Subject: Bellows suction cup for our small-parts grippers

Hello,

We build vacuum grippers for packaging robots and want a size 15 bellows suction cup made for us under contract. It picks small cartons, bags, blisters and thin sheet. Heights vary and faces lean, so the cup has to make up the difference. We need 50,000 a year. It is a cheap wear part, but it should last on card.

It pushes onto our existing M5 fitting. Below the 7 mm hexagon is a plain stem of 4.2 mm, 8 mm long, then a 5 mm barb that ends 10 mm below the hexagon. The air passage is 2.5 mm. Operators change cups by hand, without tools, yet a straight pull of 9 N must not take one off.

Each cup carries 0.2 kg at 60 kPa below room pressure, with a safety factor of two. At 90 kPa it must hold 4.5 N square to the work and 3.7 N along it. It should start to seal at 20 kPa.

At 90 kPa the empty cup should draw itself up by at least 5 mm, to part a sheet from its stack. With the 0.2 kg on, at 60 kPa, we still want 3.5 mm. It should settle on faces that lean by 15 degrees, and spring back when vented.

Cups sit close together, so please stay within 18 mm across, at rest and drawn up, and 21 mm below the hexagon. Each may weigh 1.5 g at most, because we carry many on a fast arm.

The plants are dry, 15 to 40 °C, with card dust. The cup must leave nothing on the work that spoils later printing or gluing.

How and where it is made is up to you.

Regards,
Purchasing, gripper division

The designer's answer:

**What the vacuum has to do**

The payload weighs 0.2 × 9.81 = 2.0 N, or 3.9 N with the safety factor. The same vacuum must hold this load and also fold the cup. The folding is the harder task.

- At the sealing edge, 15.9 mm across, 60 kPa acts on 199 mm² and gives 11.9 N. That is the ceiling before the lip peels from a smooth face.
- At the narrowest waist, 8.47 mm inside, 60 kPa acts on 56 mm² and gives 3.4 N. I count on this alone to draw the work up; the wider folds add some.

With the payload on, 3.4 − 2.0 = 1.4 N is left to bend the folds. The wall and the compound are chosen around that small force.

**How many folds fit under the stem**

The fitting reaches 10 mm below its hexagon, so the chamber starts there. The height limit of 21 mm leaves 11 mm for folds and lip.

Travel ends when the lip, its dots and the crest beads lie on each other. With two folds, the middle of the upper bead stands 7.8 mm above the work at rest. Stacked, it stands at 0.6 (lip) + 0.2 (dot) + 0.9 (lower bead) + 0.45 (half the upper bead) = 2.15 mm. The fold pitch is 3.65 mm.

| Folds above the lip | Room to travel | Free height | Result |
|---|---|---|---|
| One | 2.9 mm | 14.9 mm | Short of 5 mm |
| Two | 5.65 mm | 18.5 mm | Chosen |
| Three | 8.4 mm | 22.2 mm | Over 21 mm |

I rate the stroke at 5.6 mm: 1.5 mm from the lip as it flattens, 2.0 mm from the upper fold and 2.1 mm from the lower. Drawn up, the work is 12.9 mm below the hexagon and clears the end of the stem by 2.9 mm.

Two folds also allow the lean. The beads stand 2.75 mm apart at a radius of 6.95 mm, which allows about 22 degrees before they touch on one side. The lower waist shares the angle.

**A wall for 1.4 N to fold**

The flanks are cones at 35 degrees with a 0.6 mm wall. Bending stiffness grows with the cube of thickness, so 0.75 mm would be nearly twice as stiff.

The compound matters as much:

| Compound | For | Against |
|---|---|---|
| Silicone | Soft, takes heat | Can leave traces that spoil printing and gluing; heat is not needed here |
| Nitrile rubber | Soft, cheap | Must cure in the mould; wears faster on card |
| Common moulding polyurethane, about 90 Shore A | Tough, easy to buy | About 25 MPa; needs a 0.34 mm wall to bend as easily |
| Soft thermoplastic polyurethane, 60 Shore A | Tough, and 4.4 MPa at most | A special grade; each lot must be checked |

I take the last. The 0.34 mm comes from 0.6 × ∛(4.4/25), and such a wall would be hard to fill and quick to wear through. The purchase limits are 55 to 65 Shore A, 4.4 MPa at most and at least 500 percent elongation.

A bead of R0.45 runs round each crest and brings the wall there to about 1.1 mm. This stiffens the hoop, so the fold shortens along its axis and does not cave in. The waists have rounded roots, R0.4 above and R0.6 below, because the bending gathers there. The shoulder thickens toward the neck, so it stays nearly still while the flank below it swings.

**A lip that seals early and lets go**

The lip is 16 mm across. Its back slopes at 27 degrees and its sealing face at 22, so it thins from about 0.7 mm near the waist to 0.45 mm at the rim. The thin edge follows the work first, at low vacuum. Laid flat, the lip grows by about 0.3 mm a side and stays under 17 mm across.

Six domed dots, 0.9 mm wide and 0.2 mm high, stand on the back of the lip under the lower bead. The soft fold then meets points and not a full ring, so it is less likely to stick when vented.

**Staying on the stem**

The bore is 3.8 mm. Over the 4.2 mm stem it stretches by 10.5 percent and seals along all 8 mm. In a neck 9 mm across, a soft lot of 3 MPa presses with 3 × 0.105 / 1.93 = 0.16 MPa. On 106 mm² with friction of 0.5, that holds 8.6 N.

| Retention | Result |
|---|---|
| Friction alone | 8.6 N, short of 9 N |
| Steel ring moulded into the neck, 8 by 6 by 5 mm | Adds 0.7 g net and takes the cup past 1.5 g |
| Step behind the barb | Chosen; adds no part |

A recess of 5.3 mm below the bore takes the barb, and its step must carry what friction does not. At the 9 N pull, with no help from friction, the step sees 9 / 5.8 mm² = 1.6 MPa. That is about half the modulus of a soft lot, so I still have to work out whether the step rolls over the barb. The 9 mm top face covers the corners of the hexagon, 8.1 mm across, and sets the height.

**One moulding, and getting it off its core**

| Piece | Material | Process | What it asks of the shape |
|---|---|---|---|
| Cup, 1 off | Soft black TPU, 60 ± 5 Shore A | Injection moulding | Rounded inside corners, thin even flanks, folds that strip from a core |

At 50,000 a year a steel mould pays. Two side slides form the outside above the rim. One core forms the rim, sealing face and chambers, and a pin forms the bore, so no seam crosses a seal. The gate sits on the top face, where the fitting hides its 0.1 mm mark, and feeds the thick neck first.

The folds are undercuts. To leave the core, the 8.47 mm upper waist must pass a bulge of 11.7 mm, a stretch of nearly 40 percent. That is why elongation is a purchase limit. The barb recess has 5 degrees of draft so that the cup sits loose on the ejector sleeve. The bore has none, because all of it must grip.

**Air, fitting and service**

Air runs from the lip through both chambers and the fitting. The fitting's 2.5 mm passage is the narrowest place. There are no cables, sensors or bought parts in the cup.

The operator holds the neck, pushes the cup over the barb until the top face meets the hexagon, and draws vacuum on a smooth plate to check the seal. A worn cup should pull off by hand, and the fitting stays.

**Check against the brief**

| Target | Verdict |
|---|---|
| 18 mm across, 21 mm high | Met: under 17 mm drawn up, 18.5 mm high |
| 1.5 g | Met: specified at 1.16 g; 0.85 cm³ at 1.2 g/cm³ gives 1.0 g |
| Fits the stem and barb | Met: 0.4 mm of stretch on the stem, 0.15 mm a side round the barb |
| 0.2 kg at 60 kPa, factor two | To be tested: the lip has 11.9 N against 3.9 N, but the waist alone gives only 3.4 N, so the folds may start to reopen; the peel on the lip in that state has to be calculated |
| 4.5 N square at 90 kPa | To be tested: 5.1 N at the waist, 17.9 N at the lip |
| 3.7 N along at 90 kPa | To be tested: needs friction of 3.7 / 17.9 = 0.21 |
| Seal from 20 kPa | To be tested, above all on rough card |
| 5 mm stroke, empty | To be tested: 5.6 mm expected, 5.5 mm with the hardest lot |
| 3.5 mm with payload | To be tested: estimate 4.8 mm, less with the hardest lot; the force to fold the wall at 4.4 MPa must be worked out before the mould is cut |
| 15 degree lean | To be tested: the open folds have room for it, but closed ones have none, so the work must swing square as it is drawn up |
| 9 N pull-off, hand change | To be tested: friction gives 8.6 N when new and fades as the neck relaxes, so the step must carry the rest |
| Spring-back, wear, clean work, 15 to 40 °C | To be tested; for clean work the purchase limits must also bar migrating plasticisers, and the moulder must use no silicone release agents |
| Cheap wear part | Not costed; one piece, no assembly |

These weak spots stay open:

- One hardness has to serve both folds and lip. A softer lip would seal better on rough card, but needs a second material.
- The special grade means a check on every lot.
- Stripping the folds from the core is the main moulding risk, and the first shots must prove it.
- The cup has no filter, and it drops its load if vacuum fails. The first needs a filter in the gripper. For the second, a sheet packed with the cups, not in the model yet, must allow them to run on a robot only behind a guard round the arm's reach that stops a thrown load of 0.2 kg, with an interlocked door for changing cups. This guard is part of the robot cell, and the cup can't replace it. The buyer has yet to confirm both filter and guard.

design.py (build123d, millimetres) builds the pieces and their assembly, and ends with product, the parts list, where each made piece names the folder of its shop programs. Its other words: bodies: what moves as one, the first standing still; order: each copy with the way it comes from, and how far; show: about six seconds of the product at work; stands: false if it is held, hung or bolted down; mounted: what a wall, door or bench holds; part_of: the larger machine; limbs: a latch, tab or flap that bends as part of its piece; carries: the load of its use; yearly: how many are made in a year; spec: the ratings, loads, sizes and flows of such a product; tools: tool points with their payload.

FILE: design.py
"""Bellows suction cup, size 15, 2.5 folds: one moulding of black polyurethane, 60 Shore A."""
from math import cos, radians, tan

from build123d import *


# Compound: the folds close only in this soft grade, so every lot is bought and checked to it
SHORE_A = 60
SHORE_TOLERANCE = 5
MOST_MODULUS_MPA = 4.4  # at the hard end of the tolerance, where the cup still closes 5.5 mm
LEAST_ELONGATION_PERCENT = 500  # at break; leaving the mould's core stretches the waists by 40 percent
COMPOUND = {
    "grade": f"soft thermoplastic polyurethane, {SHORE_A} Shore A, black",
    "shore_a": [SHORE_A - SHORE_TOLERANCE, SHORE_A + SHORE_TOLERANCE],
    "most_modulus_MPa": MOST_MODULUS_MPA,
    "least_elongation_percent": LEAST_ELONGATION_PERCENT,
}

HEIGHT = 18.5  # the flat top face bears the 0.1 high mark of the pin gate
NECK_D = 9
BORE_D = 3.8  # without draft: all of it stretches by a tenth over a 4.2 mm stem and seals there
BORE_LENGTH = 8
BARB_SEAT_D = 5.3  # recess for a 5 mm barb; its step carries the load
CEILING_DEPTH = 10  # from the top face to the chamber
CEILING_D = 8.4  # the stiff shoulder thins from here to the upper crest
DRAFT = 5  # of the barb seat, so that the cup lies loose on the ejector sleeve that forms it

# Bellows
SHOULDER_R = 2.5
CREST_D = 13.9
LOWER_CREST_Z = 4.15
FOLD_PITCH = 3.65
FLANK_ANGLE = 35
BEAD_R = 0.45  # the bead on each crest stiffens the hoop
BEAD_BLEND_R = 0.4
UPPER_WAIST_R = 0.4
LOWER_WAIST_R = 0.6
WALL = 0.6  # of the flanks: thin enough for the vacuum to close the folds with the payload on
INNER_R = 0.3  # inside corners

# Lip
LIP_D = 16
LIP_ANGLE = 27
RIM_HEIGHT = 0.45
SEAL_D = 15.9
SEAL_ANGLE = 22  # the sealing face is flatter than the back, so the lip thins to its edge
DOT_COUNT = 6  # evenly spaced
DOT_CIRCLE_D = 13
DOT_D = 0.9
DOT_HEIGHT = 0.2

# Motion: all of it is bending of the one wall, and is counted toward the neck
STROKE = 5.6  # straight along z at -90 kPa: first the lip lies flat on the work, then the flanks close on each other
LIP_STROKE = 1.5  # the share of the lip, from the work to the lower waist
UPPER_FOLD_STROKE = 2  # the share from the upper waist to the neck
FOLDS_STROKE = STROKE - LIP_STROKE  # both folds together; the lower one gives the rest
BEAD_GAP = FOLD_PITCH - 2 * BEAD_R  # the lower crest rises until bead lies on bead
LOADED_SHARE = 0.8  # of the folds' stroke, at -60 kPa with the payload on
LIP_TILT = 20  # each way against the neck, with the folds nearly shut on one side

RIM_TOP, LOWER_WAIST_TOP, LOWER_CREST_TOP, UPPER_WAIST_TOP = 0.6, 3.3, 5.4, 6.4
TILT_BAND = 0.2  # height of the ring over the upper waist, on which the neck tilts
STROKE_SWING = 1

# Each ring: name, lower and upper height, its rise as the lip flattens, and its rise as the folds close.
# The lowest three end level with the sealing edge, so the lip lies flat and nothing stands into the work.
RINGS = [
    ("stroke", -1, RIM_TOP, LIP_STROKE, FOLDS_STROKE),
    ("lip flattening", RIM_TOP, LIP_STROKE, LIP_STROKE - RIM_TOP, FOLDS_STROKE),
    ("lower waist", LIP_STROKE, LOWER_WAIST_TOP, 0, FOLDS_STROKE),
    ("lower fold", LOWER_WAIST_TOP, LOWER_CREST_TOP, 0, BEAD_GAP),
    ("upper waist", LOWER_CREST_TOP, UPPER_WAIST_TOP, 0, UPPER_FOLD_STROKE),
]

PAYLOAD_KG = 0.2  # 4 N at -60 kPa, with a safety factor of 2
HOLD_N = 4.5  # square to the work, at -90 kPa
SHEAR_N = 3.7  # along the work, at -90 kPa
VACUUM_BAR = 0.9
AIR_WAY_D = 2.5  # the passage of the fitting
GRAMS = 1.16


def slope(angle):
    return tan(radians(angle))


def meet(a, a_angle, b, b_angle):
    """Where two cones meet in the half section, each given by a point (radius, z) and its angle."""
    r = (b[1] - a[1] + slope(a_angle) * a[0] - slope(b_angle) * b[0]) / (slope(a_angle) - slope(b_angle))
    return r, a[1] + slope(a_angle) * (r - a[0])


def corners(sketch, *points):
    """The sketch's vertices at these points."""
    return [sketch.vertices().sort_by_distance((r, z, 0))[0] for r, z in points]


# Corners of the outer half section as (radius, z), before rounding
UPPER_CREST_Z = LOWER_CREST_Z + FOLD_PITCH
RIM = (LIP_D / 2, RIM_HEIGHT)
SEAL_EDGE = (SEAL_D / 2, 0)
BEAD_ROOTS = [(CREST_D / 2 - BEAD_R, z + side * BEAD_R) for z in (LOWER_CREST_Z, UPPER_CREST_Z) for side in (-1, 1)]
LOWER_WAIST = meet(RIM, -LIP_ANGLE, BEAD_ROOTS[0], FLANK_ANGLE)
UPPER_WAIST = meet(BEAD_ROOTS[1], -FLANK_ANGLE, BEAD_ROOTS[2], FLANK_ANGLE)
SHOULDER = (NECK_D / 2, BEAD_ROOTS[3][1] + (BEAD_ROOTS[3][0] - NECK_D / 2) * slope(FLANK_ANGLE))


def outer_section():
    """Half section of the outside: lip, two beaded folds, shoulder and neck."""
    with BuildSketch(Plane.XZ) as section:
        with BuildLine():
            Polyline(BEAD_ROOTS[3], SHOULDER, (NECK_D / 2, HEIGHT), (0, HEIGHT), (0, 0), SEAL_EDGE, RIM, LOWER_WAIST, BEAD_ROOTS[0])
            ThreePointArc(BEAD_ROOTS[0], (CREST_D / 2, LOWER_CREST_Z), BEAD_ROOTS[1])
            Polyline(BEAD_ROOTS[1], UPPER_WAIST, BEAD_ROOTS[2])
            ThreePointArc(BEAD_ROOTS[2], (CREST_D / 2, UPPER_CREST_Z), BEAD_ROOTS[3])
        make_face()
        fillet(corners(section, LOWER_WAIST), LOWER_WAIST_R)
        fillet(corners(section, UPPER_WAIST), UPPER_WAIST_R)
        fillet(corners(section, SHOULDER), SHOULDER_R)
        fillet(corners(section, *BEAD_ROOTS), BEAD_BLEND_R)
    return section.sketch


def air_section():
    """Half section of the air way: sealing face, two chambers, barb seat and bore."""
    drop = WALL / cos(radians(FLANK_ANGLE))
    flanks = [(r, z + side * drop) for (r, z), side in zip(BEAD_ROOTS, (1, -1, 1, -1))]
    lower_waist = meet(SEAL_EDGE, -SEAL_ANGLE, flanks[0], FLANK_ANGLE)
    lower_groove = meet(flanks[0], FLANK_ANGLE, flanks[1], -FLANK_ANGLE)
    upper_waist = meet(flanks[1], -FLANK_ANGLE, flanks[2], FLANK_ANGLE)
    upper_groove = meet(flanks[2], FLANK_ANGLE, flanks[3], -FLANK_ANGLE)
    ceiling_z, step_z = HEIGHT - CEILING_DEPTH, HEIGHT - BORE_LENGTH
    ceiling = (CEILING_D / 2, ceiling_z)
    seat_mouth = (BARB_SEAT_D / 2 + (step_z - ceiling_z) * slope(DRAFT), ceiling_z)
    seat_corner = (BARB_SEAT_D / 2, step_z)
    bore_end = (BORE_D / 2, step_z)
    with BuildSketch(Plane.XZ) as section:
        with BuildLine():
            Polyline((0, 0), SEAL_EDGE, lower_waist, lower_groove, upper_waist, upper_groove, ceiling,
                     seat_mouth, seat_corner, bore_end, (BORE_D / 2, HEIGHT), (0, HEIGHT), close=True)
        make_face()
        fillet(corners(section, lower_waist), LOWER_WAIST_R + WALL)
        fillet(corners(section, upper_waist), UPPER_WAIST_R + WALL)
        fillet(corners(section, lower_groove, upper_groove, ceiling, seat_mouth, seat_corner), INNER_R)
    return section.sketch


def make_cup():
    dome_r = (DOT_D ** 2 / 4 + DOT_HEIGHT ** 2) / (2 * DOT_HEIGHT)
    dot_z = RIM_HEIGHT + (LIP_D - DOT_CIRCLE_D) / 2 * slope(LIP_ANGLE)
    with BuildPart() as cup:
        revolve(outer_section(), Axis.Z)
        # Domed dots on the back of the lip, under the lower bead
        with PolarLocations(DOT_CIRCLE_D / 2, DOT_COUNT, start_angle=-90):
            with Locations(Location((0, 0, dot_z), (0, LIP_ANGLE, 0))):
                with Locations((0, 0, DOT_HEIGHT)):
                    Sphere(dome_r, arc_size1=0, align=(Align.CENTER, Align.CENTER, Align.MAX))
        revolve(air_section(), Axis.Z, mode=Mode.SUBTRACT)
    return cup.part


def zone(z0, z1):
    """The box round all of the cup between two heights."""
    return [[-LIP_D, -LIP_D, z0], [LIP_D, LIP_D, z1]]


def rising(name, z0, z1, by_lip, by_folds):
    """A ring of the wall, which rises toward the neck as the cup closes."""
    arm = (by_lip + by_folds) / radians(STROKE_SWING)
    return {"name": name, "of": "Cup-1", "box": zone(z0, z1), "at": [0, -arm, UPPER_WAIST_TOP], "axis": [1, 0, 0], "range": [0, STROKE_SWING]}


def pose(lip, folds, tilt, seconds):
    """A step of the working cycle; lip, folds and tilt are shares of their full travel."""
    rises = {name: STROKE_SWING * (lip * by_lip + folds * by_folds) / (by_lip + by_folds) for name, _, _, by_lip, by_folds in RINGS}
    return {"move": {**rises, "lip tilt": tilt * LIP_TILT}, "seconds": seconds}


if __name__ == "__main__":
    assembly = Compound(children=[
        Location((0, 0, 0)) * make_cup(),  # Cup-1
    ])

# It has no drives, cables or boards: its one supply is vacuum of -20 to -90 kPa, drawn through the bore.
product = {
    "name": "Bellows suction cup BX15",
    "yearly": 50000,
    "pieces": {"Cup": {"folder": "cup", "material": "TPU", **COMPOUND, "finish": "black plastic"}},
    "bodies": {"cup": ["Cup-1"]},
    "limbs": [
        {"name": "lip tilt", "of": "Cup-1", "box": zone(UPPER_WAIST_TOP + TILT_BAND, HEIGHT + 1), "at": [0, 0, UPPER_WAIST_TOP + TILT_BAND / 2],
         "axis": [0, 1, 0], "range": [-LIP_TILT, LIP_TILT]},
        *[rising(*ring) for ring in RINGS],
    ],
    "order": [{"put": ["Cup-1"]}],
    # It settles on slanted work; vacuum flattens the lip, closes the folds and holds the payload; vented, it springs open
    "show": [pose(0.5, 0.3, 0.5, 1), pose(0.5, 0.3, -0.5, 1.2), pose(1, 0.3, 0, 0.8),
             pose(1, LOADED_SHARE, 0, 1), pose(1, LOADED_SHARE, 0, 0.8), pose(0, 0, 0, 1.2)],
    "tools": [{"on": "Cup-1", "at": [0, 0, 0], "payload_kg": PAYLOAD_KG}],
    "carries": [{"on": ["Cup-1"], "newtons": HOLD_N}],
    "stands": False,
    "mounted": ["Cup-1"],  # by its bore and barb seat alone, on the gripper's fitting
    "part_of": "vacuum gripper",
    "spec": {
        "size": [LIP_D, LIP_D, HEIGHT],
        "grams": GRAMS,
        "loads": [{"on": "Cup-1", "newtons": SHEAR_N, "way": [1, 0, 0], "at": [0, 0, 0]}],
        # The pressure lies under that of the room, and the work itself shuts the mouth
        "flows": [{"of": "air", "bar": VACUUM_BAR, "in": [0, 0, RIM_HEIGHT], "out": [0, 0, HEIGHT - 1], "bore": AIR_WAY_D}],
    },
}
